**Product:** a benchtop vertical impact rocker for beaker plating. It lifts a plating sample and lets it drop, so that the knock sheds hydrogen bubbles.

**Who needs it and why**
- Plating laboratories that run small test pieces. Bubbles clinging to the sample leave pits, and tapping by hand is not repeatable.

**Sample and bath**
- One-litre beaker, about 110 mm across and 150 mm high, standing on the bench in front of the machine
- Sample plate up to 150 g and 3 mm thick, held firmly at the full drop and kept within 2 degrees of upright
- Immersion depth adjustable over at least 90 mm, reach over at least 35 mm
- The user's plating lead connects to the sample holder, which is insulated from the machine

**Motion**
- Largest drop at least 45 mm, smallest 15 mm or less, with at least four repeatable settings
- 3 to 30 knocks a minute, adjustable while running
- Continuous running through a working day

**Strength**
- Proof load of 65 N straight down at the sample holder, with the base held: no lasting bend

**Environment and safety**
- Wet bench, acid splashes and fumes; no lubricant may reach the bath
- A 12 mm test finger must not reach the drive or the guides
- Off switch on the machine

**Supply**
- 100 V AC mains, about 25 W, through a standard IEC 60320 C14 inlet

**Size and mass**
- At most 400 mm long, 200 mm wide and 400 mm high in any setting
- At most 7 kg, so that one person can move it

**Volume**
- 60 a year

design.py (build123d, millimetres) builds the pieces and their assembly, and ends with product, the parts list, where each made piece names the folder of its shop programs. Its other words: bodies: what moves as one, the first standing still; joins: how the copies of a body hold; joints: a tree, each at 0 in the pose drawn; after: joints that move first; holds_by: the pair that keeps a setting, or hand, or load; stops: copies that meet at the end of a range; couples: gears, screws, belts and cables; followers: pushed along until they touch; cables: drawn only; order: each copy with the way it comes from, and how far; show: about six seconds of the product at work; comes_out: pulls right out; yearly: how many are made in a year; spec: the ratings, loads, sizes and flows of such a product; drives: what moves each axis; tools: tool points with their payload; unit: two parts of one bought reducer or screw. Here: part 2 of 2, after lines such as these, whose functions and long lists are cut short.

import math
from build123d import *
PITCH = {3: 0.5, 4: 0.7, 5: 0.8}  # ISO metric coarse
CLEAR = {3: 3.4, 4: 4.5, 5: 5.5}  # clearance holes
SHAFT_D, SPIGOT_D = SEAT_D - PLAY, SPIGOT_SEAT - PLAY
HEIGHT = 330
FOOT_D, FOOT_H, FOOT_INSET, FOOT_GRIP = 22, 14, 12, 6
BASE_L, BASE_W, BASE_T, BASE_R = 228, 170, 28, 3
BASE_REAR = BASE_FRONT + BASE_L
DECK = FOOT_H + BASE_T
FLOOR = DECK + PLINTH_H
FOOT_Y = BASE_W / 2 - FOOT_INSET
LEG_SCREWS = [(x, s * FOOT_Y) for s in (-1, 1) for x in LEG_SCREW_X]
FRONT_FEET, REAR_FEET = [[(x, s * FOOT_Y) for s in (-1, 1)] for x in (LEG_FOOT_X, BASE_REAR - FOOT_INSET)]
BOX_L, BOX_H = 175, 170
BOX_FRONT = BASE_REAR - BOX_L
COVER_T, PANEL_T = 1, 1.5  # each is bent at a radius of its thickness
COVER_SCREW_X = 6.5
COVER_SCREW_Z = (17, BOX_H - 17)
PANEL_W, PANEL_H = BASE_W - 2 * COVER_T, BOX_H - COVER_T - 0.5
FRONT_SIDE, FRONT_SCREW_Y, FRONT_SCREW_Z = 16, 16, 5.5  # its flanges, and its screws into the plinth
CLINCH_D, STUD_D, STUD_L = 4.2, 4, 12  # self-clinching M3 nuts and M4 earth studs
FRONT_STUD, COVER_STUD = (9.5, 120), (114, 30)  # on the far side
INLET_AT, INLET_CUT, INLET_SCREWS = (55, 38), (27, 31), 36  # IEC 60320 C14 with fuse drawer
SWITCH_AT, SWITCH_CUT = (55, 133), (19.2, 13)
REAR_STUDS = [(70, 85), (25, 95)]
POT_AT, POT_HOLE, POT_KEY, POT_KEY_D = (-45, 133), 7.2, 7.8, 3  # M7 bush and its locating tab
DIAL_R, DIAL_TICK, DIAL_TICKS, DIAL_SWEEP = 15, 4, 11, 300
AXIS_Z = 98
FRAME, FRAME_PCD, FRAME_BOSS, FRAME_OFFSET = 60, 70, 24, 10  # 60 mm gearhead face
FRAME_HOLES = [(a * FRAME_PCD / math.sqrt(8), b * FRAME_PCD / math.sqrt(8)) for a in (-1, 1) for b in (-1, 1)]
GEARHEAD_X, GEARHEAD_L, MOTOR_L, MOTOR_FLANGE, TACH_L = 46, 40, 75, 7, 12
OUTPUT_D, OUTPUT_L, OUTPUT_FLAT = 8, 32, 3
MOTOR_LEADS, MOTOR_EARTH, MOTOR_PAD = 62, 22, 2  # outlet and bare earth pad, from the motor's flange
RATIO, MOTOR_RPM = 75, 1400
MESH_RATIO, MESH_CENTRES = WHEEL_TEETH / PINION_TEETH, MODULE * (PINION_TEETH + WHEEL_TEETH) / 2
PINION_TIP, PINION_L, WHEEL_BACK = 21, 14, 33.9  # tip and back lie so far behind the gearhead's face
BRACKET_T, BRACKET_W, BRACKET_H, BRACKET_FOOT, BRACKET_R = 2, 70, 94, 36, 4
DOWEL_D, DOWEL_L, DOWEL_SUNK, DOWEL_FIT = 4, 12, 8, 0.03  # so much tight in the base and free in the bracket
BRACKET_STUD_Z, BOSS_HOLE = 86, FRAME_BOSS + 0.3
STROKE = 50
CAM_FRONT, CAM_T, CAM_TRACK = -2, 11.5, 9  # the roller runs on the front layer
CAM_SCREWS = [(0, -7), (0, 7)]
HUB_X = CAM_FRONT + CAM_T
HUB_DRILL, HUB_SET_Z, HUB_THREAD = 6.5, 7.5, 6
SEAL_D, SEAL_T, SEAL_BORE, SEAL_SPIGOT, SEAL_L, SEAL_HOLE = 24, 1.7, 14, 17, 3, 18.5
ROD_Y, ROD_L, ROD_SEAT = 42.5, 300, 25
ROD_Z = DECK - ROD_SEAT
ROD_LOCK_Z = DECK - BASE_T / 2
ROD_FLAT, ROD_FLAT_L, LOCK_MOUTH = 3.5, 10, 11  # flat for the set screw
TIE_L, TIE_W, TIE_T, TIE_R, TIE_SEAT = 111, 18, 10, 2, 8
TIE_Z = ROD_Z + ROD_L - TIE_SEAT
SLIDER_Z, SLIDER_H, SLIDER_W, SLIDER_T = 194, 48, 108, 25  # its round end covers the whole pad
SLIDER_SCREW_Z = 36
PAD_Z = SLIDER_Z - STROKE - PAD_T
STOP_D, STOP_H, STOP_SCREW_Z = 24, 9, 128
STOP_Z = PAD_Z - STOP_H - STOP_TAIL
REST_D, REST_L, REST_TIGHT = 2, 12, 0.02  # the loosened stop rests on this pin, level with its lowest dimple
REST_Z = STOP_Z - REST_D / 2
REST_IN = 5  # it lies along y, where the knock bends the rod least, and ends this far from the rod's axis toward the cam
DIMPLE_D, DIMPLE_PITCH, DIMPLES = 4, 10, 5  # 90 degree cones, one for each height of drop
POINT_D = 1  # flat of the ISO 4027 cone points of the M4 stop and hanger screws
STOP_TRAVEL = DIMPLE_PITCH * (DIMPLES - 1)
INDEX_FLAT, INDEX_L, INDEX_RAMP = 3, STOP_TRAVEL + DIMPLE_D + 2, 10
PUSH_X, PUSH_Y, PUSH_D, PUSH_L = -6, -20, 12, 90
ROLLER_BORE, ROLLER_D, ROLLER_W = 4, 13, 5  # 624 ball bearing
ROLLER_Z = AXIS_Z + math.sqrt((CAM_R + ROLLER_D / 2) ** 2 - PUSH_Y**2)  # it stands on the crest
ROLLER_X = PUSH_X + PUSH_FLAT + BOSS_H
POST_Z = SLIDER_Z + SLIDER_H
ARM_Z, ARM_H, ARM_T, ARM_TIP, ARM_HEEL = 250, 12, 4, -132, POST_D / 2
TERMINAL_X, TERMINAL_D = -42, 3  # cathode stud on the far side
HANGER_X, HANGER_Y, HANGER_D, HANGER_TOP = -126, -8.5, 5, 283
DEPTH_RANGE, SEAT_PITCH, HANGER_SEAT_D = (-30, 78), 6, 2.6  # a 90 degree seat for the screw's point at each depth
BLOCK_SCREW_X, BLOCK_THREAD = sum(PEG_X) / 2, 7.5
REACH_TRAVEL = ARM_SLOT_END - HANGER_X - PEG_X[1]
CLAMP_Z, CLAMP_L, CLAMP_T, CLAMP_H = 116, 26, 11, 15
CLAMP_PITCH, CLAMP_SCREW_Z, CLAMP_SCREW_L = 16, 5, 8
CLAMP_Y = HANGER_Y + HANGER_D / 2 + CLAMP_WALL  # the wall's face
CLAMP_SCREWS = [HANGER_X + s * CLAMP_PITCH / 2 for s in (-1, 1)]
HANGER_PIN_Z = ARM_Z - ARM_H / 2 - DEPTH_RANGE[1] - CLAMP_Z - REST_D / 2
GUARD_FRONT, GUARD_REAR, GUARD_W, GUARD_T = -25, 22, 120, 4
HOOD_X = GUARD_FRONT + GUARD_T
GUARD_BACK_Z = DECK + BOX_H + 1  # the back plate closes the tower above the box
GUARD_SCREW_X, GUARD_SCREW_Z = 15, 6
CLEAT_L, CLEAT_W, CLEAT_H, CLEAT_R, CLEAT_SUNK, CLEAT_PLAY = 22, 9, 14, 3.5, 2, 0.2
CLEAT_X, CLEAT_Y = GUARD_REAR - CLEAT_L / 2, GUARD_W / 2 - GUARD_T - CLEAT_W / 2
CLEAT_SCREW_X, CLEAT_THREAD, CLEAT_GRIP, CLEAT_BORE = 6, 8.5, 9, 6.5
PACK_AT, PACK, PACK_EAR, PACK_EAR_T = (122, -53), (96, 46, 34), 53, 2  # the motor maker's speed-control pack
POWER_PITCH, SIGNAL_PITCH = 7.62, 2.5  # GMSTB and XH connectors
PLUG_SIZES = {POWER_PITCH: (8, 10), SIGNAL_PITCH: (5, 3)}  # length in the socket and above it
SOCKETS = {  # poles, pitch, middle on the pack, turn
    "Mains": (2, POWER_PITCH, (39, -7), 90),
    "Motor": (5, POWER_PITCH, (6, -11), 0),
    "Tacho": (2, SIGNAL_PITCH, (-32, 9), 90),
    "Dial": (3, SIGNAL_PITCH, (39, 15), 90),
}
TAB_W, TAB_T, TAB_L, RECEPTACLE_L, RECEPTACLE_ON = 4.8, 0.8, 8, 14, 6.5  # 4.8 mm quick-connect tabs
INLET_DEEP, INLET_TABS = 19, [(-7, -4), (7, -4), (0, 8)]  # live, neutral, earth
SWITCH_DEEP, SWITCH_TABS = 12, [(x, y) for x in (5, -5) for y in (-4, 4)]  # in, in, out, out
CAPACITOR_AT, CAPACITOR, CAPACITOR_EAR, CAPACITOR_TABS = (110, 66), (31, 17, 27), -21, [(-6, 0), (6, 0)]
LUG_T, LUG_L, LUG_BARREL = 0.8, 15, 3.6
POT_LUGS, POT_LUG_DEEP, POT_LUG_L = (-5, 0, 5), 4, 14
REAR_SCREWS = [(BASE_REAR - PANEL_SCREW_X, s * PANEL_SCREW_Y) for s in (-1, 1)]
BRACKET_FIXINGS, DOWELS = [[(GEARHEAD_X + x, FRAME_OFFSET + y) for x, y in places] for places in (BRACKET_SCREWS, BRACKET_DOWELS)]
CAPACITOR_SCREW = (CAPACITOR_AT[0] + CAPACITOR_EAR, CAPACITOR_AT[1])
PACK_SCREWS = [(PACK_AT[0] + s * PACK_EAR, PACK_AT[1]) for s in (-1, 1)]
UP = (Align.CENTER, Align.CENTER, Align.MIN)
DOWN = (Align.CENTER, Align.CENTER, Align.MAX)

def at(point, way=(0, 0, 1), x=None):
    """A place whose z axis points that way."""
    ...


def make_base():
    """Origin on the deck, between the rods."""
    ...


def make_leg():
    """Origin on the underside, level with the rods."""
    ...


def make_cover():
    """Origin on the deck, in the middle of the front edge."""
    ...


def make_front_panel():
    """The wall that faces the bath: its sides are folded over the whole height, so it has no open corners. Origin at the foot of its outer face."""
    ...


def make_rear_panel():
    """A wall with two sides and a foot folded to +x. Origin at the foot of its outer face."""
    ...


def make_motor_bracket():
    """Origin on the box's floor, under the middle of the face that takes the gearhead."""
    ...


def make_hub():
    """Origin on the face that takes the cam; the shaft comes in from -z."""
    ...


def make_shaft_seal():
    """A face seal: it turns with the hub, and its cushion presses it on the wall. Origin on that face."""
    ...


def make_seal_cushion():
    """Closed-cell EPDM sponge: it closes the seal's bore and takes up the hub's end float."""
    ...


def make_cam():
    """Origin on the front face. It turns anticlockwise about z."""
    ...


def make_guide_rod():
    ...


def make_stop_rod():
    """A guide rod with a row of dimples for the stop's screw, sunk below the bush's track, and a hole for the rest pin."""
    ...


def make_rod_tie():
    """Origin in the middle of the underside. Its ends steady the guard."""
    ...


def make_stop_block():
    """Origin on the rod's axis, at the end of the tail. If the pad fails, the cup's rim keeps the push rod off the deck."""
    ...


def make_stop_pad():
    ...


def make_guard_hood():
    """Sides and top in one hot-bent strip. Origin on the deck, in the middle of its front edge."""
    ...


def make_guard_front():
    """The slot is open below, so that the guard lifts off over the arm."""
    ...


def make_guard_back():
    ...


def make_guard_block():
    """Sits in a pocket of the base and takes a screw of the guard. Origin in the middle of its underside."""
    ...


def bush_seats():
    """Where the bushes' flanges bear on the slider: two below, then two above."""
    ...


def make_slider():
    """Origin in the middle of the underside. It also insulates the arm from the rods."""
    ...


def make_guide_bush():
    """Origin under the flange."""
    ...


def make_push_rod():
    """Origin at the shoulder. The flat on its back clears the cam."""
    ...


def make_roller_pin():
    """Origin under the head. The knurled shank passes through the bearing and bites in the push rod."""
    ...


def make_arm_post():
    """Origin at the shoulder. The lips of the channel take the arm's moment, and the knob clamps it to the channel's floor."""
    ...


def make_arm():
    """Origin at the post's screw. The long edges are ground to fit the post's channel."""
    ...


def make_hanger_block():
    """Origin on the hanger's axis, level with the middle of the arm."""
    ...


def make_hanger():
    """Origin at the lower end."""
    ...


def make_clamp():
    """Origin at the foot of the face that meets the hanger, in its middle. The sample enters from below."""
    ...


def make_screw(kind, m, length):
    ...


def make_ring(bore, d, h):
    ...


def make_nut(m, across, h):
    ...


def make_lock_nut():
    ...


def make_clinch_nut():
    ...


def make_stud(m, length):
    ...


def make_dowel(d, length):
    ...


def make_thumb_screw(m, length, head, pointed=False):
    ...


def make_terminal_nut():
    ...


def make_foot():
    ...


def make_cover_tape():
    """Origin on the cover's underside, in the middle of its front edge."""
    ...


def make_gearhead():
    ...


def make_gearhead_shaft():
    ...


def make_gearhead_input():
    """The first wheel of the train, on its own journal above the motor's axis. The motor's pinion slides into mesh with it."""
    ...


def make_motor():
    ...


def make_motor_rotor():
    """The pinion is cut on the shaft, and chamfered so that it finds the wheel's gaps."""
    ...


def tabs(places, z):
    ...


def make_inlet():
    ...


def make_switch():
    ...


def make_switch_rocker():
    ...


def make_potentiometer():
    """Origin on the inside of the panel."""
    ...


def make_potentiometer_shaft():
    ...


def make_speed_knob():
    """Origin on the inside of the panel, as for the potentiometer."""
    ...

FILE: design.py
def make_capacitor():
    with BuildPart() as capacitor:
        Box(*CAPACITOR, align=UP)
        fillet(capacitor.edges().filter_by(Axis.Z), 2)
        with BuildSketch():
            with Locations((CAPACITOR_EAR / 2, 0)):
                SlotCenterToCenter(-CAPACITOR_EAR, 10)
            with Locations((CAPACITOR_EAR, 0)):
                Circle(CLEAR[4] / 2, mode=Mode.SUBTRACT)
        extrude(amount=2)
        tabs(CAPACITOR_TABS, CAPACITOR[2])
    return capacitor.part


def make_receptacle():
    """Origin at the tab's end; the wire leaves at +z."""
    with BuildPart() as receptacle:
        with Locations((0, 0, -RECEPTACLE_ON)):
            Box(7, 3.4, RECEPTACLE_L, align=UP)
        fillet(receptacle.edges().filter_by(Axis.Z), 1)
        Box(TAB_W, TAB_T - 0.04, RECEPTACLE_ON, align=DOWN, mode=Mode.SUBTRACT)  # its rolls pinch the tab
        Cylinder(1.1, RECEPTACLE_L, align=UP, mode=Mode.SUBTRACT)
    return receptacle.part


def make_lug():
    """The wire leaves at +x."""
    with BuildPart() as lug:
        with BuildSketch():
            Circle(4.25)
            Rectangle(LUG_L, LUG_BARREL - 0.6, align=(Align.MIN, Align.CENTER))
            Circle(2.15, mode=Mode.SUBTRACT)
        extrude(amount=LUG_T)
        with Locations(at((LUG_L, 0, LUG_BARREL / 2 + 0.1), (1, 0, 0))):
            Cylinder(LUG_BARREL / 2, 7, align=DOWN)
    return lug.part


def make_wire_saddle():
    """The wires pass along x."""
    with BuildPart() as saddle:
        Box(14, 14, 2, align=UP)
        with BuildSketch(Plane.YZ):
            with Locations((0, 7)):
                RectangleRounded(12, 12, 3)
                RectangleRounded(9.6, 9.6, 1.8, mode=Mode.SUBTRACT)
        extrude(amount=2, both=True)
    return saddle.part


def plug_nose(name, tight=0.0):
    """Section of the plug that enters a socket, with its key."""
    poles, pitch = SOCKETS[name][:2]
    length, width = (poles * pitch - 2, 6) if pitch == POWER_PITCH else (poles * pitch + 0.7, 4)
    with BuildSketch(mode=Mode.PRIVATE) as nose:
        Rectangle(length + tight, width + tight)
        chamfer(nose.vertices().group_by(Axis.Y)[-1], 1)
    return nose.sketch


def socket(name):
    """The mouth of a socket in the pack's top."""
    (x, y), turn = SOCKETS[name][2:]
    return Pos(x, y, PACK[2]) * Rot(0, 0, turn)


def make_speed_pack():
    """Phase control by the tachogenerator, in a closed case with two ears. Origin in the middle of its underside."""
    with BuildPart() as pack:
        Box(*PACK, align=UP)
        fillet(pack.edges().filter_by(Axis.Z), 2)
        with BuildSketch():
            SlotCenterToCenter(2 * PACK_EAR, 10)
            with GridLocations(2 * PACK_EAR, 0, 2, 1):
                Circle(CLEAR[4] / 2, mode=Mode.SUBTRACT)
        extrude(amount=PACK_EAR_T)
        for name, (_, pitch, *_) in SOCKETS.items():
            extrude(socket(name) * plug_nose(name), amount=PLUG_SIZES[pitch][0], dir=(0, 0, -1), mode=Mode.SUBTRACT)
    return pack.part


def make_plug(name):
    """Origin at the socket's mouth."""
    poles, pitch = SOCKETS[name][:2]
    inside, above = PLUG_SIZES[pitch]
    with BuildPart() as plug:
        extrude(Plane.XY.offset(above) * plug_nose(name, 0.04), amount=inside + above, dir=(0, 0, -1))
        if pitch == POWER_PITCH:
            Box(poles * pitch, 15, above, align=UP)
    return plug.part


# ================================================================ places
def on_shaft(x, y=0.0, z=AXIS_Z):
    """Facing the beaker, with its x axis to the right as seen from there."""
    return at((x, y, z), (-1, 0, 0), (0, -1, 0))


def on_rear(spot, out=0.0):
    """Facing backward, so far outside the rear panel."""
    return at((BASE_REAR + out, spot[0], DECK + spot[1]), (1, 0, 0), (0, 1, 0))


def on_pack(name):
    return Pos(*PACK_AT, FLOOR) * socket(name)


RECEPTACLES = [
    *[on_rear(INLET_AT) * Pos(x, y, -INLET_DEEP - TAB_L) * Rot(180, 0, 0) for x, y in INLET_TABS],
    *[on_rear(SWITCH_AT) * Pos(x, y, -SWITCH_DEEP - TAB_L) * Rot(180, 0, 0) for x, y in SWITCH_TABS],
    *[Pos(*CAPACITOR_AT, FLOOR) * Pos(x, y, CAPACITOR[2] + TAB_L) for x, y in CAPACITOR_TABS],
]
EARTH_STUDS = [  # where each comes out of its sheet, the sheet's thickness, and its number of lugs; the inlet's earth has the first to itself
    (at(on_rear(REAR_STUDS[0], -PANEL_T).position, (-1, 0, 0), (0, 0, -1)), PANEL_T, 1),
    (at(on_rear(REAR_STUDS[1], -PANEL_T).position, (-1, 0, 0), (0, 1, 0)), PANEL_T, 2),
    (at((GEARHEAD_X, FRAME_OFFSET, FLOOR + BRACKET_STUD_Z), (1, 0, 0), (0, -1, 0)), BRACKET_T, 3),
    (at((BOX_FRONT + FRONT_STUD[0], PANEL_W / 2 - PANEL_T, DECK + FRONT_STUD[1]), (0, -1, 0), (0, 0, -1)), PANEL_T, 1),
    (at((BOX_FRONT + COVER_STUD[0], PANEL_W / 2, DECK + COVER_STUD[1]), (0, -1, 0), (0, 0, 1)), COVER_T, 1),
]
MOTOR_EARTH_AT = at((GEARHEAD_X + GEARHEAD_L + MOTOR_EARTH, FRAME_OFFSET, AXIS_Z + FRAME / 2 + MOTOR_PAD), (0, 0, 1), (-1, 0, 0))
LUGS = [*[stud * Pos(0, 0, k * LUG_T) * Rot(0, 0, turn) for stud, _, count in EARTH_STUDS for k, turn in enumerate((0, 180, 270)[:count])], MOTOR_EARTH_AT]
SADDLES = [  # for the mains, capacitor and dial wires
    on_rear((5, 120), -PANEL_T) * Rot(180, 0, 0),
    at((128, 20, FLOOR), (0, 0, 1), (0, 1, 0)),
    on_rear((POT_AT[0], 96), -PANEL_T) * Rot(180, 0, 90),
]
COVER_SCREWS = [at((x, s * BASE_W / 2, DECK + z), (0, s, 0)) for s in (-1, 1) for x in (BOX_FRONT + COVER_SCREW_X, BASE_REAR - COVER_SCREW_X) for z in COVER_SCREW_Z]
CLINCH_NUTS = [
    *[place * at((0, 0, -COVER_T - PANEL_T), (0, 0, -1)) for place in COVER_SCREWS],
    *[on_rear(INLET_AT, -PANEL_T) * at((s * INLET_SCREWS / 2, 0, 0), (0, 0, -1)) for s in (-1, 1)],
]
PANEL_SCREWS = [
    *[at((BOX_FRONT, s * FRONT_SCREW_Y, DECK + FRONT_SCREW_Z), (-1, 0, 0)) for s in (-1, 1)],
    *[Pos(x, y, DECK + PANEL_T) for x, y in REAR_SCREWS],
]
BUSHES = [Pos(0, 0, SLIDER_Z) * seat for seat in bush_seats()]
STOP_SCREW_L, STOP_SCREW_IN = 20, (DIMPLE_D - POINT_D) / 2
STOP_SCREW_TIP = -ROD_Y - INDEX_FLAT + STOP_SCREW_IN
HANGER_SCREW_L, HANGER_SCREW_IN = 8, (HANGER_SEAT_D - POINT_D) / 2
HANGER_SCREW_TIP = HANGER_X - HANGER_D / 2 + HANGER_SCREW_IN


# ================================================================ wiring
def spot(place, *point):
    return (place * Pos(*point)).position


def pole(name, k):
    """Where a wire enters the k-th pole of a plug."""
    poles, pitch = SOCKETS[name][:2]
    return spot(on_pack(name), (k - (poles + 1) / 2) * pitch, 0, PLUG_SIZES[pitch][1])


def tab(k):
    return RECEPTACLES[k - 1].position


def lug(k):
    return spot(LUGS[k - 1], LUG_L, 0, LUG_BARREL / 2)


def motor_lead(k):
    return spot(on_shaft(GEARHEAD_X), FRAME / 2 - FRAME_OFFSET + 3, 0, -GEARHEAD_L - MOTOR_LEADS + 2.6 * (3 - k))


def pot_lug(k):
    return spot(on_rear(POT_AT, -PANEL_T), POT_LUGS[k - 1], -POT_LUG_L, -POT_LUG_DEEP)


def wire(d, colour, start, *moves):
    """A wire from corner to corner, bent at a radius of four diameters. None keeps a coordinate of the corner before."""
    corners = [Vector(start)]
    for move in moves:
        corners.append(Vector(*[old if new is None else new for old, new in zip(corners[-1], move)]))
    runs = [b - a for a, b in zip(corners, corners[1:])]
    points = [(corners[0], runs[0])]
    for corner, before, after in zip(corners[1:], runs, runs[1:]):
        back = 4 * d * math.tan(math.radians(before.get_angle(after)) / 2)
        points += [(corner - before.normalized() * back, before), (corner + after.normalized() * back, after)]
    points.append((corners[-1], runs[-1]))
    return {"d": d, "finish": f"{colour} plastic", "through": [["frame", list(p), list(way.normalized())] for p, way in points]}


def into(end, z):
    """The last two corners of a wire that comes down into a plug from this height."""
    return (end.X, end.Y, z), end


def harness():
    keep = None
    return [
        wire(2, "brown", tab(1), (154, keep, keep), (keep, tab(4).Y, tab(4).Z), tab(4)),
        wire(2, "blue", tab(2), (149, keep, keep), (keep, tab(5).Y, tab(5).Z), tab(5)),
        wire(2, "brown", tab(6), (163, keep, keep), (keep, 30, 172), (192.5, 26, 160), (keep, -28, keep), (keep, keep, 107), *into(pole("Mains", 2), 107)),
        wire(2, "blue", tab(7), (159, keep, keep), (keep, 25, 177), (192.5, 23, 164), (keep, -32, keep), (keep, keep, 112), *into(pole("Mains", 1), 112)),
        wire(2, "green", tab(3), (157, keep, keep), (keep, lug(1).Y, 102), (lug(1).X, keep, keep), lug(1)),
        wire(2, "green", lug(3), (keep, -4, keep), (170, -18, lug(4).Z), (lug(4).X, keep, keep), lug(4)),
        wire(2, "green", lug(5), (keep, 50, keep), (lug(7).X, lug(7).Y, 135), lug(7)),
        wire(2, "green", lug(6), (keep, keep, 166), (76, keep, keep), (keep, keep, lug(9).Z), lug(9)),
        wire(2, "green", lug(2), (keep, 54, keep), (170, 74, 140), (keep, keep, 198), (lug(8).X, lug(8).Y, keep), lug(8)),  # long enough to lift the cover off
        *[wire(1.8, colour, motor_lead(k + 2), (keep, -34, keep), (keep, keep, 122), *into(pole("Motor", k + 2), 122))
          for k, colour in ((1, "white"), (2, "red"), (3, "black"))],
        *[wire(1.8, "yellow", tab(7 + k), (keep, keep, 104 + 3 * k), (123 + 3.3 * k, 46, keep), (keep, keep, FLOOR + 7), (keep, -25, keep),
               (keep, keep, 112), *into(pole("Motor", k), 112)) for k in (1, 2)],
        *[wire(1.3, "blue", motor_lead(k), (keep, -31, keep), (keep, keep, 126 + 3 * k), *into(pole("Tacho", 3 - k), 126 + 3 * k)) for k in (1, 2)],
        *[wire(1.3, "grey", pot_lug(k), (keep, keep, 156), (192.5, POT_AT[0] + 2 * (k - 2), 146), (keep, keep, 122), *into(pole("Dial", k), 122)) for k in (1, 2, 3)],
    ]


if __name__ == "__main__":
    deck_screw, cover_screw = make_screw("ISO7045", 4, 10), make_screw("ISO7380", 3, 5)
    foot, foot_screw = make_foot(), make_screw("ISO7045", 4, 16)
    leg, front_foot_screw = make_leg(), make_screw("ISO7045", 4, 12)
    guard_block, block_screw, guard_screw = make_guard_block(), make_screw("ISO4762", 3, 16), make_screw("ISO7380", 3, 10)
    clinch_nut, motor_bolt, cam_screw = make_clinch_nut(), make_screw("ISO4762", 4, 55), make_screw("ISO10642", 3, 16)
    rod_screw, tie_screw = make_screw("ISO4026", 5, 10), make_screw("ISO4026", 4, 8)
    clamp_screw = make_thumb_screw(4, CLAMP_SCREW_L, (7, 1, 12, 5))
    dowel, bush, inlet_screw = make_dowel(DOWEL_D, DOWEL_L), make_guide_bush(), make_screw("ISO7045", 3, 8)
    earth_stud, earth_washer, earth_lug = make_stud(STUD_D, STUD_L), make_ring(4.3, 9, 0.8), make_lug()
    lock_nut, small_washer = make_lock_nut(), make_ring(3.2, 7, 0.5)
    receptacle, saddle = make_receptacle(), make_wire_saddle()
    pot_place = on_rear(POT_AT, -PANEL_T)

    assembly = Compound(children=[
        Pos(0, 0, DECK) * make_base(),  # Base-1
        *[Pos(0, s * FOOT_Y, FOOT_H) * leg for s in (-1, 1)],  # Leg
        *[at((x, y, FOOT_H), (0, 0, -1)) * foot_screw for x, y in LEG_SCREWS],  # Leg screw
        *[Pos(x, y, 0) * foot for x, y in FRONT_FEET + REAR_FEET],  # Foot
        *[at((x, y, FOOT_H - FOOT_GRIP), (0, 0, -1)) * foot_screw for x, y in REAR_FEET],  # Foot screw
        *[at((x, y, FOOT_H - FOOT_GRIP), (0, 0, -1)) * front_foot_screw for x, y in FRONT_FEET],  # Front foot screw
        Pos(BOX_FRONT, 0, DECK) * make_cover(),  # Cover-1
        Pos(BOX_FRONT, 0, DECK + BOX_H - COVER_T) * make_cover_tape(),  # Cover tape-1
        Pos(BOX_FRONT, 0, DECK) * make_front_panel(),  # Front panel-1
        Pos(BASE_REAR, 0, DECK) * Rot(0, 0, 180) * make_rear_panel(),  # Rear panel-1
        *[place * cover_screw for place in COVER_SCREWS],  # Cover screw
        *[place * clinch_nut for place in CLINCH_NUTS],  # Clinch nut
        *[place * deck_screw for place in PANEL_SCREWS],  # Panel screw

        Pos(GEARHEAD_X, FRAME_OFFSET, FLOOR) * make_motor_bracket(),  # Motor bracket-1
        *[Pos(x, y, FLOOR - DOWEL_SUNK) * dowel for x, y in DOWELS],  # Bracket dowel
        *[Pos(x, y, FLOOR + BRACKET_T) * deck_screw for x, y in BRACKET_FIXINGS],  # Bracket screw
        *[on_shaft(GEARHEAD_X - BRACKET_T, FRAME_OFFSET + a, AXIS_Z + b) * lock_nut for a, b in FRAME_HOLES],  # Motor nut
        on_shaft(GEARHEAD_X) * make_gearhead(),  # Gearhead-1
        on_shaft(GEARHEAD_X) * make_gearhead_shaft(),  # Gearhead shaft-1
        on_shaft(GEARHEAD_X) * make_gearhead_input(),  # Gearhead input-1
        on_shaft(GEARHEAD_X) * make_motor(),  # Motor-1
        on_shaft(GEARHEAD_X) * make_motor_rotor(),  # Motor rotor-1
        *[at((GEARHEAD_X + GEARHEAD_L + MOTOR_FLANGE, FRAME_OFFSET + a, AXIS_Z + b), (1, 0, 0)) * motor_bolt for a, b in FRAME_HOLES],  # Motor bolt
        on_shaft(BOX_FRONT) * make_shaft_seal(),  # Shaft seal-1
        on_shaft(BOX_FRONT - SEAL_T) * make_seal_cushion(),  # Seal cushion-1
        on_shaft(HUB_X) * make_hub(),  # Hub-1
        at((HUB_X + HUB_SET_Z, -OUTPUT_FLAT - 10, AXIS_Z), (0, -1, 0)) * make_screw("ISO4026", 4, 10),  # Hub screw-1
        on_shaft(CAM_FRONT) * make_cam(),  # Cam-1
        *[on_shaft(CAM_FRONT) * Pos(x, y) * cam_screw for x, y in CAM_SCREWS],  # Cam screw

        Pos(0, ROD_Y, ROD_Z) * make_guide_rod(),  # Guide rod-1
        Pos(0, -ROD_Y, ROD_Z) * make_stop_rod(),  # Stop rod-1
        at((0, REST_IN - ROD_Y, REST_Z), (0, -1, 0)) * make_dowel(REST_D, REST_L),  # Rest pin-1
        *[at((-ROD_FLAT - 10, y, ROD_LOCK_Z), (-1, 0, 0)) * rod_screw for y in (-ROD_Y, ROD_Y)],  # Rod screw
        Pos(0, 0, TIE_Z) * make_rod_tie(),  # Rod tie-1
        *[at((0, s * (ROD_Y + SHAFT_D / 2 + 8), TIE_Z + TIE_T / 2), (0, s, 0)) * tie_screw for s in (-1, 1)],  # Tie screw
        Pos(0, -ROD_Y, STOP_Z) * make_stop_block(),  # Stop block-1
        Pos(0, -ROD_Y, PAD_Z) * make_stop_pad(),  # Stop pad-1
        at((0, STOP_SCREW_TIP - STOP_SCREW_L, STOP_SCREW_Z), (0, -1, 0)) * make_thumb_screw(4, STOP_SCREW_L, (8, 3, 20, 5), pointed=True),  # Stop screw-1
        Pos(HOOD_X, 0, DECK) * make_guard_hood(),  # Guard hood-1
        on_shaft(HOOD_X, 0, DECK) * make_guard_front(),  # Guard front-1
        on_shaft(GUARD_REAR, 0, GUARD_BACK_Z) * make_guard_back(),  # Guard back-1
        *[Pos(CLEAT_X, y, DECK - CLEAT_SUNK) * guard_block for y in (-CLEAT_Y, CLEAT_Y)],  # Guard block
        *[at((CLEAT_SCREW_X, y, DECK - CLEAT_SUNK - CLEAT_GRIP), (0, 0, -1)) * block_screw for y in (-CLEAT_Y, CLEAT_Y)],  # Block screw
        *[at((GUARD_SCREW_X, s * GUARD_W / 2, DECK + GUARD_SCREW_Z), (0, s, 0)) * guard_screw for s in (-1, 1)],  # Guard screw

        Pos(0, 0, SLIDER_Z) * make_slider(),  # Slider-1
        *[place * bush for place in BUSHES],  # Guide bush
        Pos(PUSH_X, PUSH_Y, SLIDER_Z) * make_push_rod(),  # Push rod-1
        on_shaft(-SLIDER_T / 2, PUSH_Y, SLIDER_Z + SLIDER_SCREW_Z) * make_screw("ISO7045", 4, 12),  # Push rod screw-1
        at((ROLLER_X + ROLLER_W, PUSH_Y, ROLLER_Z), (1, 0, 0)) * make_roller_pin(),  # Roller pin-1
        at((ROLLER_X, PUSH_Y, ROLLER_Z), (1, 0, 0)) * make_ring(ROLLER_BORE, 6.9, ROLLER_W),  # Roller inner ring-1
        at((ROLLER_X, PUSH_Y, ROLLER_Z), (1, 0, 0)) * make_ring(7.4, ROLLER_D, ROLLER_W),  # Roller outer ring-1
        Pos(0, 0, POST_Z) * make_arm_post(),  # Arm post-1
        on_shaft(-SLIDER_T / 2, 0, SLIDER_Z + SLIDER_SCREW_Z) * foot_screw,  # Post screw-1
        at((0, ARM_T / 2, ARM_Z), (0, -1, 0), (1, 0, 0)) * make_arm(),  # Arm-1
        at((0, -ARM_T / 2, ARM_Z), (0, -1, 0)) * make_thumb_screw(4, 8, (9, 7, 11, 21)),  # Arm knob-1
        at((TERMINAL_X, -ARM_T / 2, ARM_Z), (0, 1, 0)) * make_stud(TERMINAL_D, 10),  # Terminal stud-1
        at((TERMINAL_X, ARM_T / 2, ARM_Z), (0, 1, 0)) * small_washer,  # Terminal washer-1
        at((TERMINAL_X, ARM_T / 2 + 0.5, ARM_Z), (0, 1, 0)) * make_terminal_nut(),  # Terminal nut-1
        Pos(HANGER_X, HANGER_Y, ARM_Z) * make_hanger_block(),  # Hanger block-1
        at((HANGER_X + BLOCK_SCREW_X, ARM_T / 2, ARM_Z), (0, 1, 0)) * make_thumb_screw(4, 10, (9, 2, 12, 5)),  # Reach screw-1
        on_shaft(HANGER_SCREW_TIP - HANGER_SCREW_L, HANGER_Y, ARM_Z) * make_thumb_screw(4, HANGER_SCREW_L, (7, 1, 12, 5), pointed=True),  # Hanger screw-1
        Pos(HANGER_X, HANGER_Y, CLAMP_Z) * make_hanger(),  # Hanger-1
        at((HANGER_X + REST_L / 2, HANGER_Y, CLAMP_Z + HANGER_PIN_Z), (-1, 0, 0)) * make_dowel(REST_D, REST_L),  # Hanger pin-1
        Pos(HANGER_X, HANGER_Y + HANGER_D / 2, CLAMP_Z) * make_clamp(),  # Clamp-1
        *[at((x, CLAMP_Y + CLAMP_SCREW_L, CLAMP_Z + CLAMP_SCREW_Z), (0, 1, 0)) * clamp_screw for x in CLAMP_SCREWS],  # Clamp screw

        Pos(*PACK_AT, FLOOR) * make_speed_pack(),  # Speed pack-1
        *[Pos(x, y, FLOOR + PACK_EAR_T) * deck_screw for x, y in PACK_SCREWS],  # Pack screw
        on_pack("Mains") * make_plug("Mains"),  # Mains plug-1
        on_pack("Motor") * make_plug("Motor"),  # Motor plug-1
        on_pack("Tacho") * make_plug("Tacho"),  # Tacho plug-1
        on_pack("Dial") * make_plug("Dial"),  # Dial plug-1
        Pos(*CAPACITOR_AT, FLOOR) * make_capacitor(),  # Run capacitor-1
        Pos(*CAPACITOR_SCREW, FLOOR + 2) * deck_screw,  # Capacitor screw-1
        on_rear(INLET_AT) * make_inlet(),  # Mains inlet-1
        *[on_rear(INLET_AT, 3) * Pos(s * INLET_SCREWS / 2, 0) * inlet_screw for s in (-1, 1)],  # Inlet screw
        on_rear(SWITCH_AT) * make_switch(),  # Power switch-1
        on_rear(SWITCH_AT) * make_switch_rocker(),  # Switch rocker-1
        pot_place * make_potentiometer(),  # Potentiometer-1
        pot_place * make_potentiometer_shaft(),  # Potentiometer shaft-1
        on_rear(POT_AT) * make_nut(7, 10, 2),  # Potentiometer nut-1
        pot_place * make_speed_knob(),  # Speed knob-1
        *[place * receptacle for place in RECEPTACLES],  # Receptacle
        *[place * Pos(0, 0, -sheet) * earth_stud for place, sheet, _ in EARTH_STUDS],  # Earth stud
        *[place * earth_lug for place in LUGS],  # Earth lug
        *[place * Pos(0, 0, count * LUG_T) * earth_washer for place, _, count in EARTH_STUDS],  # Earth washer
        *[place * Pos(0, 0, count * LUG_T + 0.8) * lock_nut for place, _, count in EARTH_STUDS],  # Earth nut
        MOTOR_EARTH_AT * Pos(0, 0, LUG_T) * make_screw("ISO7045", 4, 6),  # Motor earth screw-1
        *[place * saddle for place in SADDLES],  # Wire saddle
    ])


# ================================================================ the product
def made(name, material, finish, **more):
    return {name: {"folder": name.lower().replace(" ", "_"), "material": material, "finish": finish, **more}}


def bought(name, what, finish="stainless steel", material="stainless steel 304", **more):
    return {name: {"bought": what, "finish": finish, "material": material, **more}}


def thread(male, d, start, end, pitch=None):
    return {"male": male, "d": d, "pitch": pitch or PITCH[d], "from": [0, 0, start], "to": [0, 0, end]}


def copies(name, *numbers):
    """Copies 1 to n of a piece, or those from the first number to the second."""
    return [f"{name}-{k}" for k in range(numbers[0] if numbers[1:] else 1, numbers[-1] + 1)]


def put(what, way=None, travel=30):
    step = {"put": [what] if isinstance(what, str) else what}
    return {**step, "from": list(way), "travel": travel} if way else step


def earth(stud, lugs, way):
    return [put(copy, way) for copy in (*(f"Earth lug-{k}" for k in lugs), f"Earth washer-{stud}", f"Earth nut-{stud}")]


ABOVE, BELOW, FRONT, BEHIND, NEAR, FAR = (0, 0, 1), (0, 0, -1), (-1, 0, 0), (1, 0, 0), (0, -1, 0), (0, 1, 0)
MOTOR = "speed-control induction motor 100 V 6 W, 60 mm frame, with tachogenerator and thermal protector"
GEARHEAD = f"spur gearbox {RATIO}:1, 60 mm frame, ball bearings"
SPEED_PACK = "speed-control pack 100 V 1 A, matched to the 6 W motor and its tachogenerator, with keyed sockets"
CLINCHING = "stainless steel 420"
ROCKER_SWITCH = "two-pole snap-in rocker switch 250 V 6 A"
POTENTIOMETER = "potentiometer 10 k linear, 16 mm, M7 bush"
PAD_FOAM = ("microcellular polyurethane impact foam; 240 kg/m3; 35 to 45 kPa at 25 percent squeeze; "
            "modulus 0.25 to 0.3 MPa at 1 m/s; rebound under 15 percent; acrylic adhesive on one face")
SEAL_SPONGE = "closed-cell EPDM sponge"
BUSH_PE = "UHMW-PE 1000 to ISO 15527; natural bearing grade"
SHEET, BAR, WHITE = "stainless steel 304", "stainless steel 316", "#f4f4f2 plastic"  # 316 near the bath

product = {
    "name": "Vertical impact rocker for beaker plating",
    "yearly": 60,
    "pieces": {
        **made("Base", "PVC", "#9a9ea6 plastic"),
        **made("Leg", BAR, "stainless steel"),
        **made("Cover", SHEET, "stainless steel"),
        **made("Front panel", SHEET, "stainless steel"),
        **made("Rear panel", SHEET, "stainless steel"),
        **made("Motor bracket", SHEET, "stainless steel"),
        **made("Shaft seal", "PTFE", WHITE),
        **made("Seal cushion", "foam", "white rubber", grade=SEAL_SPONGE),
        **made("Hub", BAR, "stainless steel"),
        **made("Cam", "PVC", WHITE),

        **made("Guide rod", BAR, "stainless steel"),
        **made("Stop rod", BAR, "stainless steel"),
        **made("Rod tie", "acrylic", "clear"),
        **made("Stop block", "PVC", WHITE),
        **made("Stop pad", "foam", "white rubber", grade=PAD_FOAM),
        **made("Guard hood", "acrylic", "clear"),
        **made("Guard front", "acrylic", "clear"),
        **made("Guard back", "acrylic", "clear"),
        **made("Guard block", "acrylic", "clear"),
        **made("Slider", "PVC", WHITE),
        **made("Guide bush", "HDPE", WHITE, grade=BUSH_PE),
        **made("Push rod", "PVC", "#dcd6ae plastic"),
        **made("Roller pin", BAR, "stainless steel"),
        **made("Arm post", BAR, "stainless steel"),
        **made("Arm", BAR, "stainless steel"),
        **made("Hanger block", BAR, "stainless steel"),
        **made("Hanger", BAR, "stainless steel"),
        **made("Clamp", BAR, "stainless steel"),
        **bought("Gearhead", GEARHEAD, "#c4c6c8 paint", "aluminium A380", grams=280),
        **bought("Gearhead input", GEARHEAD, "steel", "steel C45", grams=30),
        **bought("Gearhead shaft", GEARHEAD, "steel", "steel C45", grams=90),
        **bought("Motor", MOTOR, "#c4c6c8 paint", "aluminium A380", grams=570,
                 threads=[{**thread(False, 4, 0, 0), "from": [-FRAME_OFFSET, FRAME / 2 + MOTOR_PAD, -GEARHEAD_L - MOTOR_EARTH],
                           "to": [-FRAME_OFFSET, FRAME / 2 + MOTOR_PAD - 7, -GEARHEAD_L - MOTOR_EARTH]}]),
        **bought("Motor rotor", MOTOR, "steel", "steel C45", grams=230),
        **bought("Speed pack", SPEED_PACK, "black plastic", "PC V0", grams=130),
        **bought("Roller inner ring", "BEARING 624"),
        **bought("Roller outer ring", "BEARING 624"),
        **bought("Clamp screw", "knurled thumb screw M4 x 8, flat point, stainless steel 316, locking patch", material=BAR,
                 threads=[thread(True, 4, 0, -CLAMP_SCREW_L)]),
        **bought("Foot", "screw-on rubber foot 22 x 14 with steel insert", "black rubber", "rubber", grams=6),
        **bought("Stop screw", "knurled thumb screw M4 x 20, cone point, locking patch", threads=[thread(True, 4, 0, -STOP_SCREW_L)]),
        **bought("Arm knob", "thumb screw M4 x 8, tall plastic head, locking patch", WHITE, grams=5, threads=[thread(True, 4, 0, -8)]),
        **bought("Reach screw", "knurled thumb screw M4 x 10, locking patch", threads=[thread(True, 4, 0, -10)]),
        **bought("Hanger screw", "knurled thumb screw M4 x 8, cone point, locking patch", threads=[thread(True, 4, 0, -HANGER_SCREW_L)]),
        **bought("Terminal stud", "STUD M3x10", material=CLINCHING),
        **bought("Terminal washer", "DIN137 M3"),
        **bought("Terminal nut", "DIN466 M3"),
        **bought("Leg screw", "ISO7045 M4x16"),
        **bought("Foot screw", "ISO7045 M4x16"),
        **bought("Front foot screw", "ISO7045 M4x12"),
        **bought("Cover screw", "ISO7380 M3x5"),
        **bought("Panel screw", "ISO7045 M4x10"),
        **bought("Bracket screw", "ISO7045 M4x10"),
        **bought("Clinch nut", "CLINCH M3", material=CLINCHING),
        **bought("Bracket dowel", "ISO2338 4x12"),
        **bought("Rest pin", "ISO2338 2x12"),
        **bought("Hanger pin", "ISO2338 2x12", material=BAR),
        **bought("Cover tape", "self-adhesive closed-cell EPDM sponge tape 10 x 2", "grey rubber", "foam", grams=0.5),
        **bought("Motor bolt", "ISO4762 M4x55"),
        **bought("Motor nut", "ISO10511 M4"),
        # The next six carry a nylon locking patch, which their standard names leave out
        **bought("Hub screw", "ISO4026 M4x10"),
        **bought("Cam screw", "ISO10642 M3x16"),
        **bought("Rod screw", "ISO4026 M5x10"),
        **bought("Tie screw", "ISO4026 M4x8"),
        **bought("Push rod screw", "ISO7045 M4x12"),
        **bought("Post screw", "ISO7045 M4x16"),
        **bought("Pack screw", "ISO7045 M4x10"),
        **bought("Block screw", "ISO4762 M3x16"),
        **bought("Guard screw", "ISO7380 M3x10"),
        **bought("Capacitor screw", "ISO7045 M4x10"),
        **bought("Inlet screw", "ISO7045 M3x8"),
        **bought("Earth stud", "STUD M4x12", material=CLINCHING),
        **bought("Motor earth screw", "ISO7045 M4x6"),
        **bought("Earth washer", "ISO7089 M4"),
        **bought("Earth nut", "ISO10511 M4"),
        **bought("Earth lug", "crimp ring terminal M4, serrated", "tin", "copper", grams=1),
        **bought("Mains plug", "GMSTB 2.5/2-ST-7.62 keyed plug 400 V 12 A", "green plastic", "PA6 V0", grams=4),
        **bought("Motor plug", "GMSTB 2.5/5-ST-7.62 keyed plug 400 V 12 A", "green plastic", "PA6 V0", grams=9),
        **bought("Tacho plug", "JST XHP-2 keyed plug", "white plastic", "PA6 V0", grams=0.3),
        **bought("Dial plug", "JST XHP-3 keyed plug", "white plastic", "PA6 V0", grams=0.4),
        **bought("Run capacitor", "motor run capacitor 3.5 uF 250 V", "black plastic", "PBT-GF30 V0", grams=25),
        **bought("Mains inlet", "IEC 60320 C14 inlet 250 V with fuse T 1 A", "black plastic", "PA6 V0", grams=16),
        **bought("Power switch", ROCKER_SWITCH, "black plastic", "PA6 V0", grams=5),
        **bought("Switch rocker", ROCKER_SWITCH, "black plastic", "PA6 V0", grams=1),
        **bought("Potentiometer", POTENTIOMETER, "zinc steel", "steel DC01", grams=7, threads=[thread(True, 7, 0, 6.5, 0.75)]),
        **bought("Potentiometer shaft", POTENTIOMETER, "aluminium", "aluminium 6061-T6", grams=2),
        **bought("Potentiometer nut", "panel nut M7 x 0.75", "zinc steel", "steel DC01", threads=[thread(False, 7, 0, 2, 0.75)]),
        **bought("Speed knob", "push-on pointer knob for a 6 mm knurled shaft", "black plastic", "ABS", grams=5),
        **bought("Receptacle", "insulated quick-connect terminal 4.8 x 0.8", "red plastic", "brass C260", grams=1),
        **bought("Wire saddle", "self-adhesive wire saddle", "white plastic", "PA6", grams=1),
    },
    "bodies": {
        "frame": ["Base-1"],
        "cam": ["Gearhead shaft-1", "Hub-1", "Hub screw-1", "Cam-1", *copies("Cam screw", 2), "Shaft seal-1", "Seal cushion-1"],
        "first wheel": ["Gearhead input-1"],
        "rotor": ["Motor rotor-1"],
        "slider": ["Slider-1", "Push rod-1", "Push rod screw-1", "Roller pin-1", "Roller inner ring-1", "Arm post-1", "Post screw-1",
                   "Arm-1", "Arm knob-1", "Terminal stud-1", "Terminal washer-1", "Terminal nut-1", *copies("Guide bush", 4)],
        "roller": ["Roller outer ring-1"],
        "stop": ["Stop block-1", "Stop pad-1"],
        "stop screw": ["Stop screw-1"],
        "hanger block": ["Hanger block-1", "Reach screw-1"],
        "hanger screw": ["Hanger screw-1"],
        "hanger": ["Hanger-1", "Hanger pin-1", "Clamp-1"],
        "outer screw": ["Clamp screw-1"],
        "inner screw": ["Clamp screw-2"],
        "dial": ["Potentiometer shaft-1", "Speed knob-1"],
        "rocker": ["Switch rocker-1"],
    },
    "joins": [
        *[[nut, panel, "press"] for nut, panel in zip(copies("Clinch nut", 10), 2 * (2 * ["Front panel-1"] + 2 * ["Rear panel-1"]) + 2 * ["Rear panel-1"])],
        *[[stud, sheet, "press"] for stud, sheet in zip(copies("Earth stud", 5), ("Rear panel-1", "Rear panel-1", "Motor bracket-1", "Front panel-1", "Cover-1"))],
        ["Terminal stud-1", "Arm-1", "press"],
        ["Roller pin-1", "Push rod-1", "press"],
        ["Roller inner ring-1", "Roller pin-1", "press"],
        ["Stop pad-1", "Stop block-1", "glue"],  # by its adhesive face, on the floor of the cup
        ["Rest pin-1", "Stop rod-1", "press"],
        ["Hanger pin-1", "Hanger-1", "press"],
        ["Seal cushion-1", "Hub-1", "press"],
        *[[bush, "Slider-1", how] for bush in copies("Guide bush", 4) for how in ("press", "snap")],
        *[[dowel, "Base-1", "press"] for dowel in copies("Bracket dowel", 2)],
        ["Cover tape-1", "Cover-1", "glue"],
        # Solvent cement, after the cut edges are scraped flat and the three pieces are annealed, 4 h at 75 C, the hood on its form
        ["Guard front-1", "Guard hood-1", "glue"],
        ["Guard back-1", "Guard hood-1", "glue"],
        ["Hanger-1", "Clamp-1", "weld"],  # TIG, along both sides of the rod
        *[[f"{name} plug-1", "Speed pack-1", "press"] for name in SOCKETS],  # pushed home against a small catch
        *[[terminal, part, "press"] for terminal, part in zip(copies("Receptacle", 9), 3 * ["Mains inlet-1"] + 4 * ["Power switch-1"] + 2 * ["Run capacitor-1"])],
        ["Power switch-1", "Rear panel-1", "snap"],
        ["Speed knob-1", "Potentiometer shaft-1", "press"],
        *[[saddle, wall, "glue"] for saddle, wall in zip(copies("Wire saddle", 3), ("Rear panel-1", "Base-1", "Rear panel-1"))],
    ],
    "joints": [
        {"name": "cam", "type": "hinge", "on": "frame", "moves": "cam", "at": [HUB_X, 0, AXIS_Z], "axis": FRONT},
        {"name": "first wheel", "type": "hinge", "on": "frame", "moves": "first wheel",
         "at": [GEARHEAD_X + WHEEL_BACK, FRAME_OFFSET, AXIS_Z + MESH_CENTRES], "axis": FRONT},
        {"name": "rotor", "type": "hinge", "on": "frame", "moves": "rotor", "at": [GEARHEAD_X + GEARHEAD_L, FRAME_OFFSET, AXIS_Z], "axis": FRONT},
        # The range is the cam's stroke; the pad gives up to 5.5 more, and a hand lifts 32 more, to the end of the guard's slot
        {"name": "lift", "type": "slide", "on": "frame", "moves": "slider", "at": [0, 0, SLIDER_Z], "axis": ABOVE, "range": [-STROKE, 0]},
        {"name": "roller", "type": "hinge", "on": "slider", "moves": "roller", "at": [ROLLER_X, PUSH_Y, ROLLER_Z], "axis": FRONT},
        {"name": "stop", "type": "slide", "on": "frame", "moves": "stop", "at": [0, -ROD_Y, STOP_SCREW_Z], "axis": ABOVE, "range": [0, STOP_TRAVEL],
         "after": {"stop lock": 360 * STOP_SCREW_IN / PITCH[4]}, "holds_by": ["Stop screw-1", "Stop rod-1"]},
        {"name": "stop lock", "type": "screw", "on": "stop", "moves": "stop screw", "at": [0, STOP_SCREW_TIP, STOP_SCREW_Z], "axis": NEAR,
         "pitch": PITCH[4], "range": [0, 16 * 360], "comes_out": True},
        {"name": "reach", "type": "slide", "on": "slider", "moves": "hanger block", "at": [HANGER_X, HANGER_Y, ARM_Z], "axis": BEHIND,
         "range": [0, REACH_TRAVEL], "holds_by": ["Reach screw-1", "Arm-1"]},
        {"name": "depth", "type": "slide", "on": "hanger block", "moves": "hanger", "at": [HANGER_X, HANGER_Y, ARM_Z], "axis": ABOVE,
         "range": list(DEPTH_RANGE), "comes_out": True, "after": {"depth lock": 360 * HANGER_SCREW_IN / PITCH[4]}, "holds_by": ["Hanger screw-1", "Hanger-1"]},
        {"name": "depth lock", "type": "screw", "on": "hanger block", "moves": "hanger screw", "at": [HANGER_SCREW_TIP, HANGER_Y, ARM_Z], "axis": FRONT,
         "pitch": PITCH[4], "range": [0, 10 * 360], "comes_out": True},
        *[{"name": f"{side} clamp", "type": "screw", "on": "hanger", "moves": f"{side} screw", "at": [x, CLAMP_Y, CLAMP_Z + CLAMP_SCREW_Z], "axis": FAR,
           "pitch": PITCH[4], "range": [0, 12 * 360], "comes_out": True} for side, x in zip(("outer", "inner"), CLAMP_SCREWS)],
        {"name": "speed", "type": "hinge", "on": "frame", "moves": "dial", "at": list(on_rear(POT_AT).position), "axis": FRONT,
         "range": [-DIAL_SWEEP / 2, DIAL_SWEEP / 2], "holds_by": ["Potentiometer-1", "Potentiometer shaft-1"]},
        {"name": "power", "type": "hinge", "on": "frame", "moves": "rocker", "at": list(on_rear(SWITCH_AT).position), "axis": BELOW,
         "range": [0, 20], "holds_by": ["Power switch-1", "Switch rocker-1"]},
    ],
    "stops": [
        {"joint": "lift", "at": -STROKE, "between": ["Slider-1", "Stop pad-1"]},
        {"joint": "stop", "at": 0, "between": ["Stop block-1", "Rest pin-1"]},
        {"joint": "depth", "at": DEPTH_RANGE[1], "between": ["Hanger pin-1", "Hanger block-1"]},
    ],
    "couples": [
        {"follows": "first wheel", "drive": "cam", "ratio": -RATIO / MESH_RATIO, "between": ["Gearhead input-1", "Gearhead shaft-1"], "unit": True},
        {"follows": "rotor", "drive": "first wheel", "ratio": -MESH_RATIO, "between": ["Motor rotor-1", "Gearhead input-1"]},
    ],
    "followers": [{"joint": "lift", "between": ["Roller outer ring-1", "Cam-1"], "toward": -1}],
    # The motor gives 0.03 N m at its lowest speed and 0.04 N m to start; the gearhead passes 66%.
    "drives": [{"joint": "cam", "by": ["Motor-1", "Motor rotor-1"], "rated": 1.5, "peak": 2.0, "speed": 6 * MOTOR_RPM / RATIO, "brake": False}],
    # From the full drop, 150 g pulls 26 to 36 N. Each clamp screw presses about 375 N on a plate up to 3 thick; even at a friction
    # of 0.05 the four faces then hold 75 N, less what the screws' locking patches take up.
    "tools": [{"on": "Clamp-1", "at": [HANGER_X, CLAMP_Y, CLAMP_Z], "payload_kg": 0.15}],
    # Mains, 100 V AC 0.3 A: inlet and its 1 A fuse, two-pole switch (the stop), brown and blue to the mains plug.
    # Motor, 100 V AC 0.25 A: the speed pack, motor plug, black, white and red (white on neutral turns the cam anticlockwise);
    # run capacitor on the two yellow wires.
    # Signals, a few mA from the pack: tachogenerator by the thin blue pair to the tacho plug, potentiometer by three grey wires to the dial plug.
    # Earth, green and yellow: inlet to rear panel; from there to the cover and the motor bracket; from the bracket to the front panel
    # and to the bare pad on the motor's case.
    # The plating supply is separate; its lead goes under the terminal nut.
    "cables": harness(),
    "order": [
        put("Base-1"),
        put(copies("Leg", 2), BELOW), put(copies("Leg screw", 4), BELOW),
        put(copies("Foot", 4), BELOW), put(copies("Foot screw", 2), BELOW), put(copies("Front foot screw", 2), BELOW),
        {"group": "bracket", "steps": [put("Motor bracket-1"), put("Earth stud-3", FRONT)]},
        put(copies("Bracket dowel", 2), ABOVE), put("@bracket", ABOVE), put(copies("Bracket screw", 4), ABOVE),
        put("Speed pack-1", ABOVE), put(copies("Pack screw", 2), ABOVE),
        put("Run capacitor-1", ABOVE), put("Capacitor screw-1", ABOVE), put("Wire saddle-2", ABOVE),
        put(["Gearhead-1", "Gearhead shaft-1", "Gearhead input-1"], BEHIND, 50), put(["Motor-1", "Motor rotor-1"], BEHIND, 40),
        put(copies("Motor bolt", 4), BEHIND, 140), put(copies("Motor nut", 4), FRONT),
        *earth(3, (4, 5, 6), BEHIND), put("Earth lug-9", ABOVE), put("Motor earth screw-1", ABOVE),
        {"group": "front wall", "steps": [put("Front panel-1"), put("Earth stud-4", FAR), put(copies("Clinch nut", 2), FAR), put(copies("Clinch nut", 5, 6), NEAR)]},
        put("@front wall", FRONT, 75),
        put(copies("Panel screw", 2), FRONT), *earth(4, (7,), NEAR),
        put(copies("Guard block", 2), ABOVE), put(copies("Block screw", 2), BELOW, 45),
        {"group": "hub", "steps": [put("Hub-1"), put("Seal cushion-1", BEHIND), put("Shaft seal-1", BEHIND)]},
        put("@hub", FRONT, 40), put("Hub screw-1", NEAR), put("Cam-1", FRONT), put(copies("Cam screw", 2), FRONT),
        {"group": "rear wall", "steps": [put("Rear panel-1"), put(copies("Earth stud", 2), BEHIND), put(copies("Clinch nut", 3, 4), FAR), put(copies("Clinch nut", 7, 8), NEAR),
                                         put(copies("Clinch nut", 9, 10), FRONT), *earth(1, (1,), FRONT), *earth(2, (2, 3), FRONT)]},
        put("@rear wall", BEHIND, 50), put(copies("Panel screw", 3, 4), ABOVE),
        put(["Wire saddle-1", "Wire saddle-3"], FRONT, 10),
        put("Mains inlet-1", BEHIND, 40), put(copies("Inlet screw", 2), BEHIND),
        put(["Power switch-1", "Switch rocker-1"], BEHIND),
        put(["Potentiometer-1", "Potentiometer shaft-1"], FRONT), put("Potentiometer nut-1", BEHIND), put("Speed knob-1", BEHIND),
        put(copies("Receptacle", 7), FRONT, 15), put(copies("Receptacle", 8, 9), ABOVE),
        put([f"{name} plug-1" for name in SOCKETS], ABOVE),
        {"group": "stop rod", "steps": [put("Stop rod-1"), put("Rest pin-1", NEAR)]},
        put("Guide rod-1", ABOVE, 40), put("@stop rod", ABOVE, 40), put(copies("Rod screw", 2), FRONT),
        {"group": "stop", "steps": [put("Stop block-1"), put("Stop pad-1", ABOVE)]},
        put("@stop", ABOVE, 220), put("Stop screw-1", NEAR),
        {"group": "push rod", "steps": [put("Push rod-1"), put(["Roller inner ring-1", "Roller outer ring-1"], BEHIND), put("Roller pin-1", BEHIND)]},
        {"group": "arm", "steps": [put("Arm-1"), put("Terminal stud-1", NEAR), put("Terminal washer-1", FAR), put("Terminal nut-1", FAR)]},
        {"group": "slider", "steps": [put("Slider-1"), put(copies("Guide bush", 2), BELOW), put(copies("Guide bush", 3, 4), ABOVE),
                                      put("@push rod", BELOW, 50), put("Push rod screw-1", FRONT), put("Arm post-1", ABOVE), put("Post screw-1", FRONT),
                                      put("@arm", FRONT), put("Arm knob-1", NEAR)]},
        put("@slider", ABOVE, 220),
        put("Rod tie-1", ABOVE), put("Tie screw-1", NEAR), put("Tie screw-2", FAR),
        {"group": "guard", "steps": [put("Guard hood-1"), put("Guard front-1", FRONT), put("Guard back-1", BEHIND)]},
        put("@guard", ABOVE, 290), put("Guard screw-1", NEAR), put("Guard screw-2", FAR),
        put("Hanger block-1", NEAR), put("Reach screw-1", FAR),
        {"group": "hanger", "steps": [put("Hanger-1"), put("Hanger pin-1", FRONT), put("Clamp-1", FAR), put(copies("Clamp screw", 2), FAR)]},
        put("@hanger", BELOW, 50), put("Hanger screw-1", FRONT),
        {"group": "cover", "steps": [put("Cover-1"), put("Earth stud-5", FAR), *earth(5, (8,), NEAR), put("Cover tape-1", BELOW)]},
        put("@cover", ABOVE, 180), put(copies("Cover screw", 4), NEAR), put(copies("Cover screw", 5, 8), FAR),
    ],
    "show": [{"move": {"cam": 720}, "seconds": 6.5, "steady": True}],
    "spec": {
        "size": [None, BASE_W, HEIGHT],
        "grams": 5800,
        "volts": 100,
        "watts": 25,
        # Payload and hanger pull up to 50 N at each knock. The proof load is the brief's, given as a steady force. A run without the pad,
        # at 35 g, would pull 73 N. The hanger block and its screws add 16 N, so the strips beside the arm's slot would see about 205 MPa,
        # the yield of 316: the machine must not run without its pad
        "loads": [{"on": "Clamp-1", "newtons": 65, "way": BELOW}, {"joint": "cam", "newton_metres": 2.0}],
    },
}
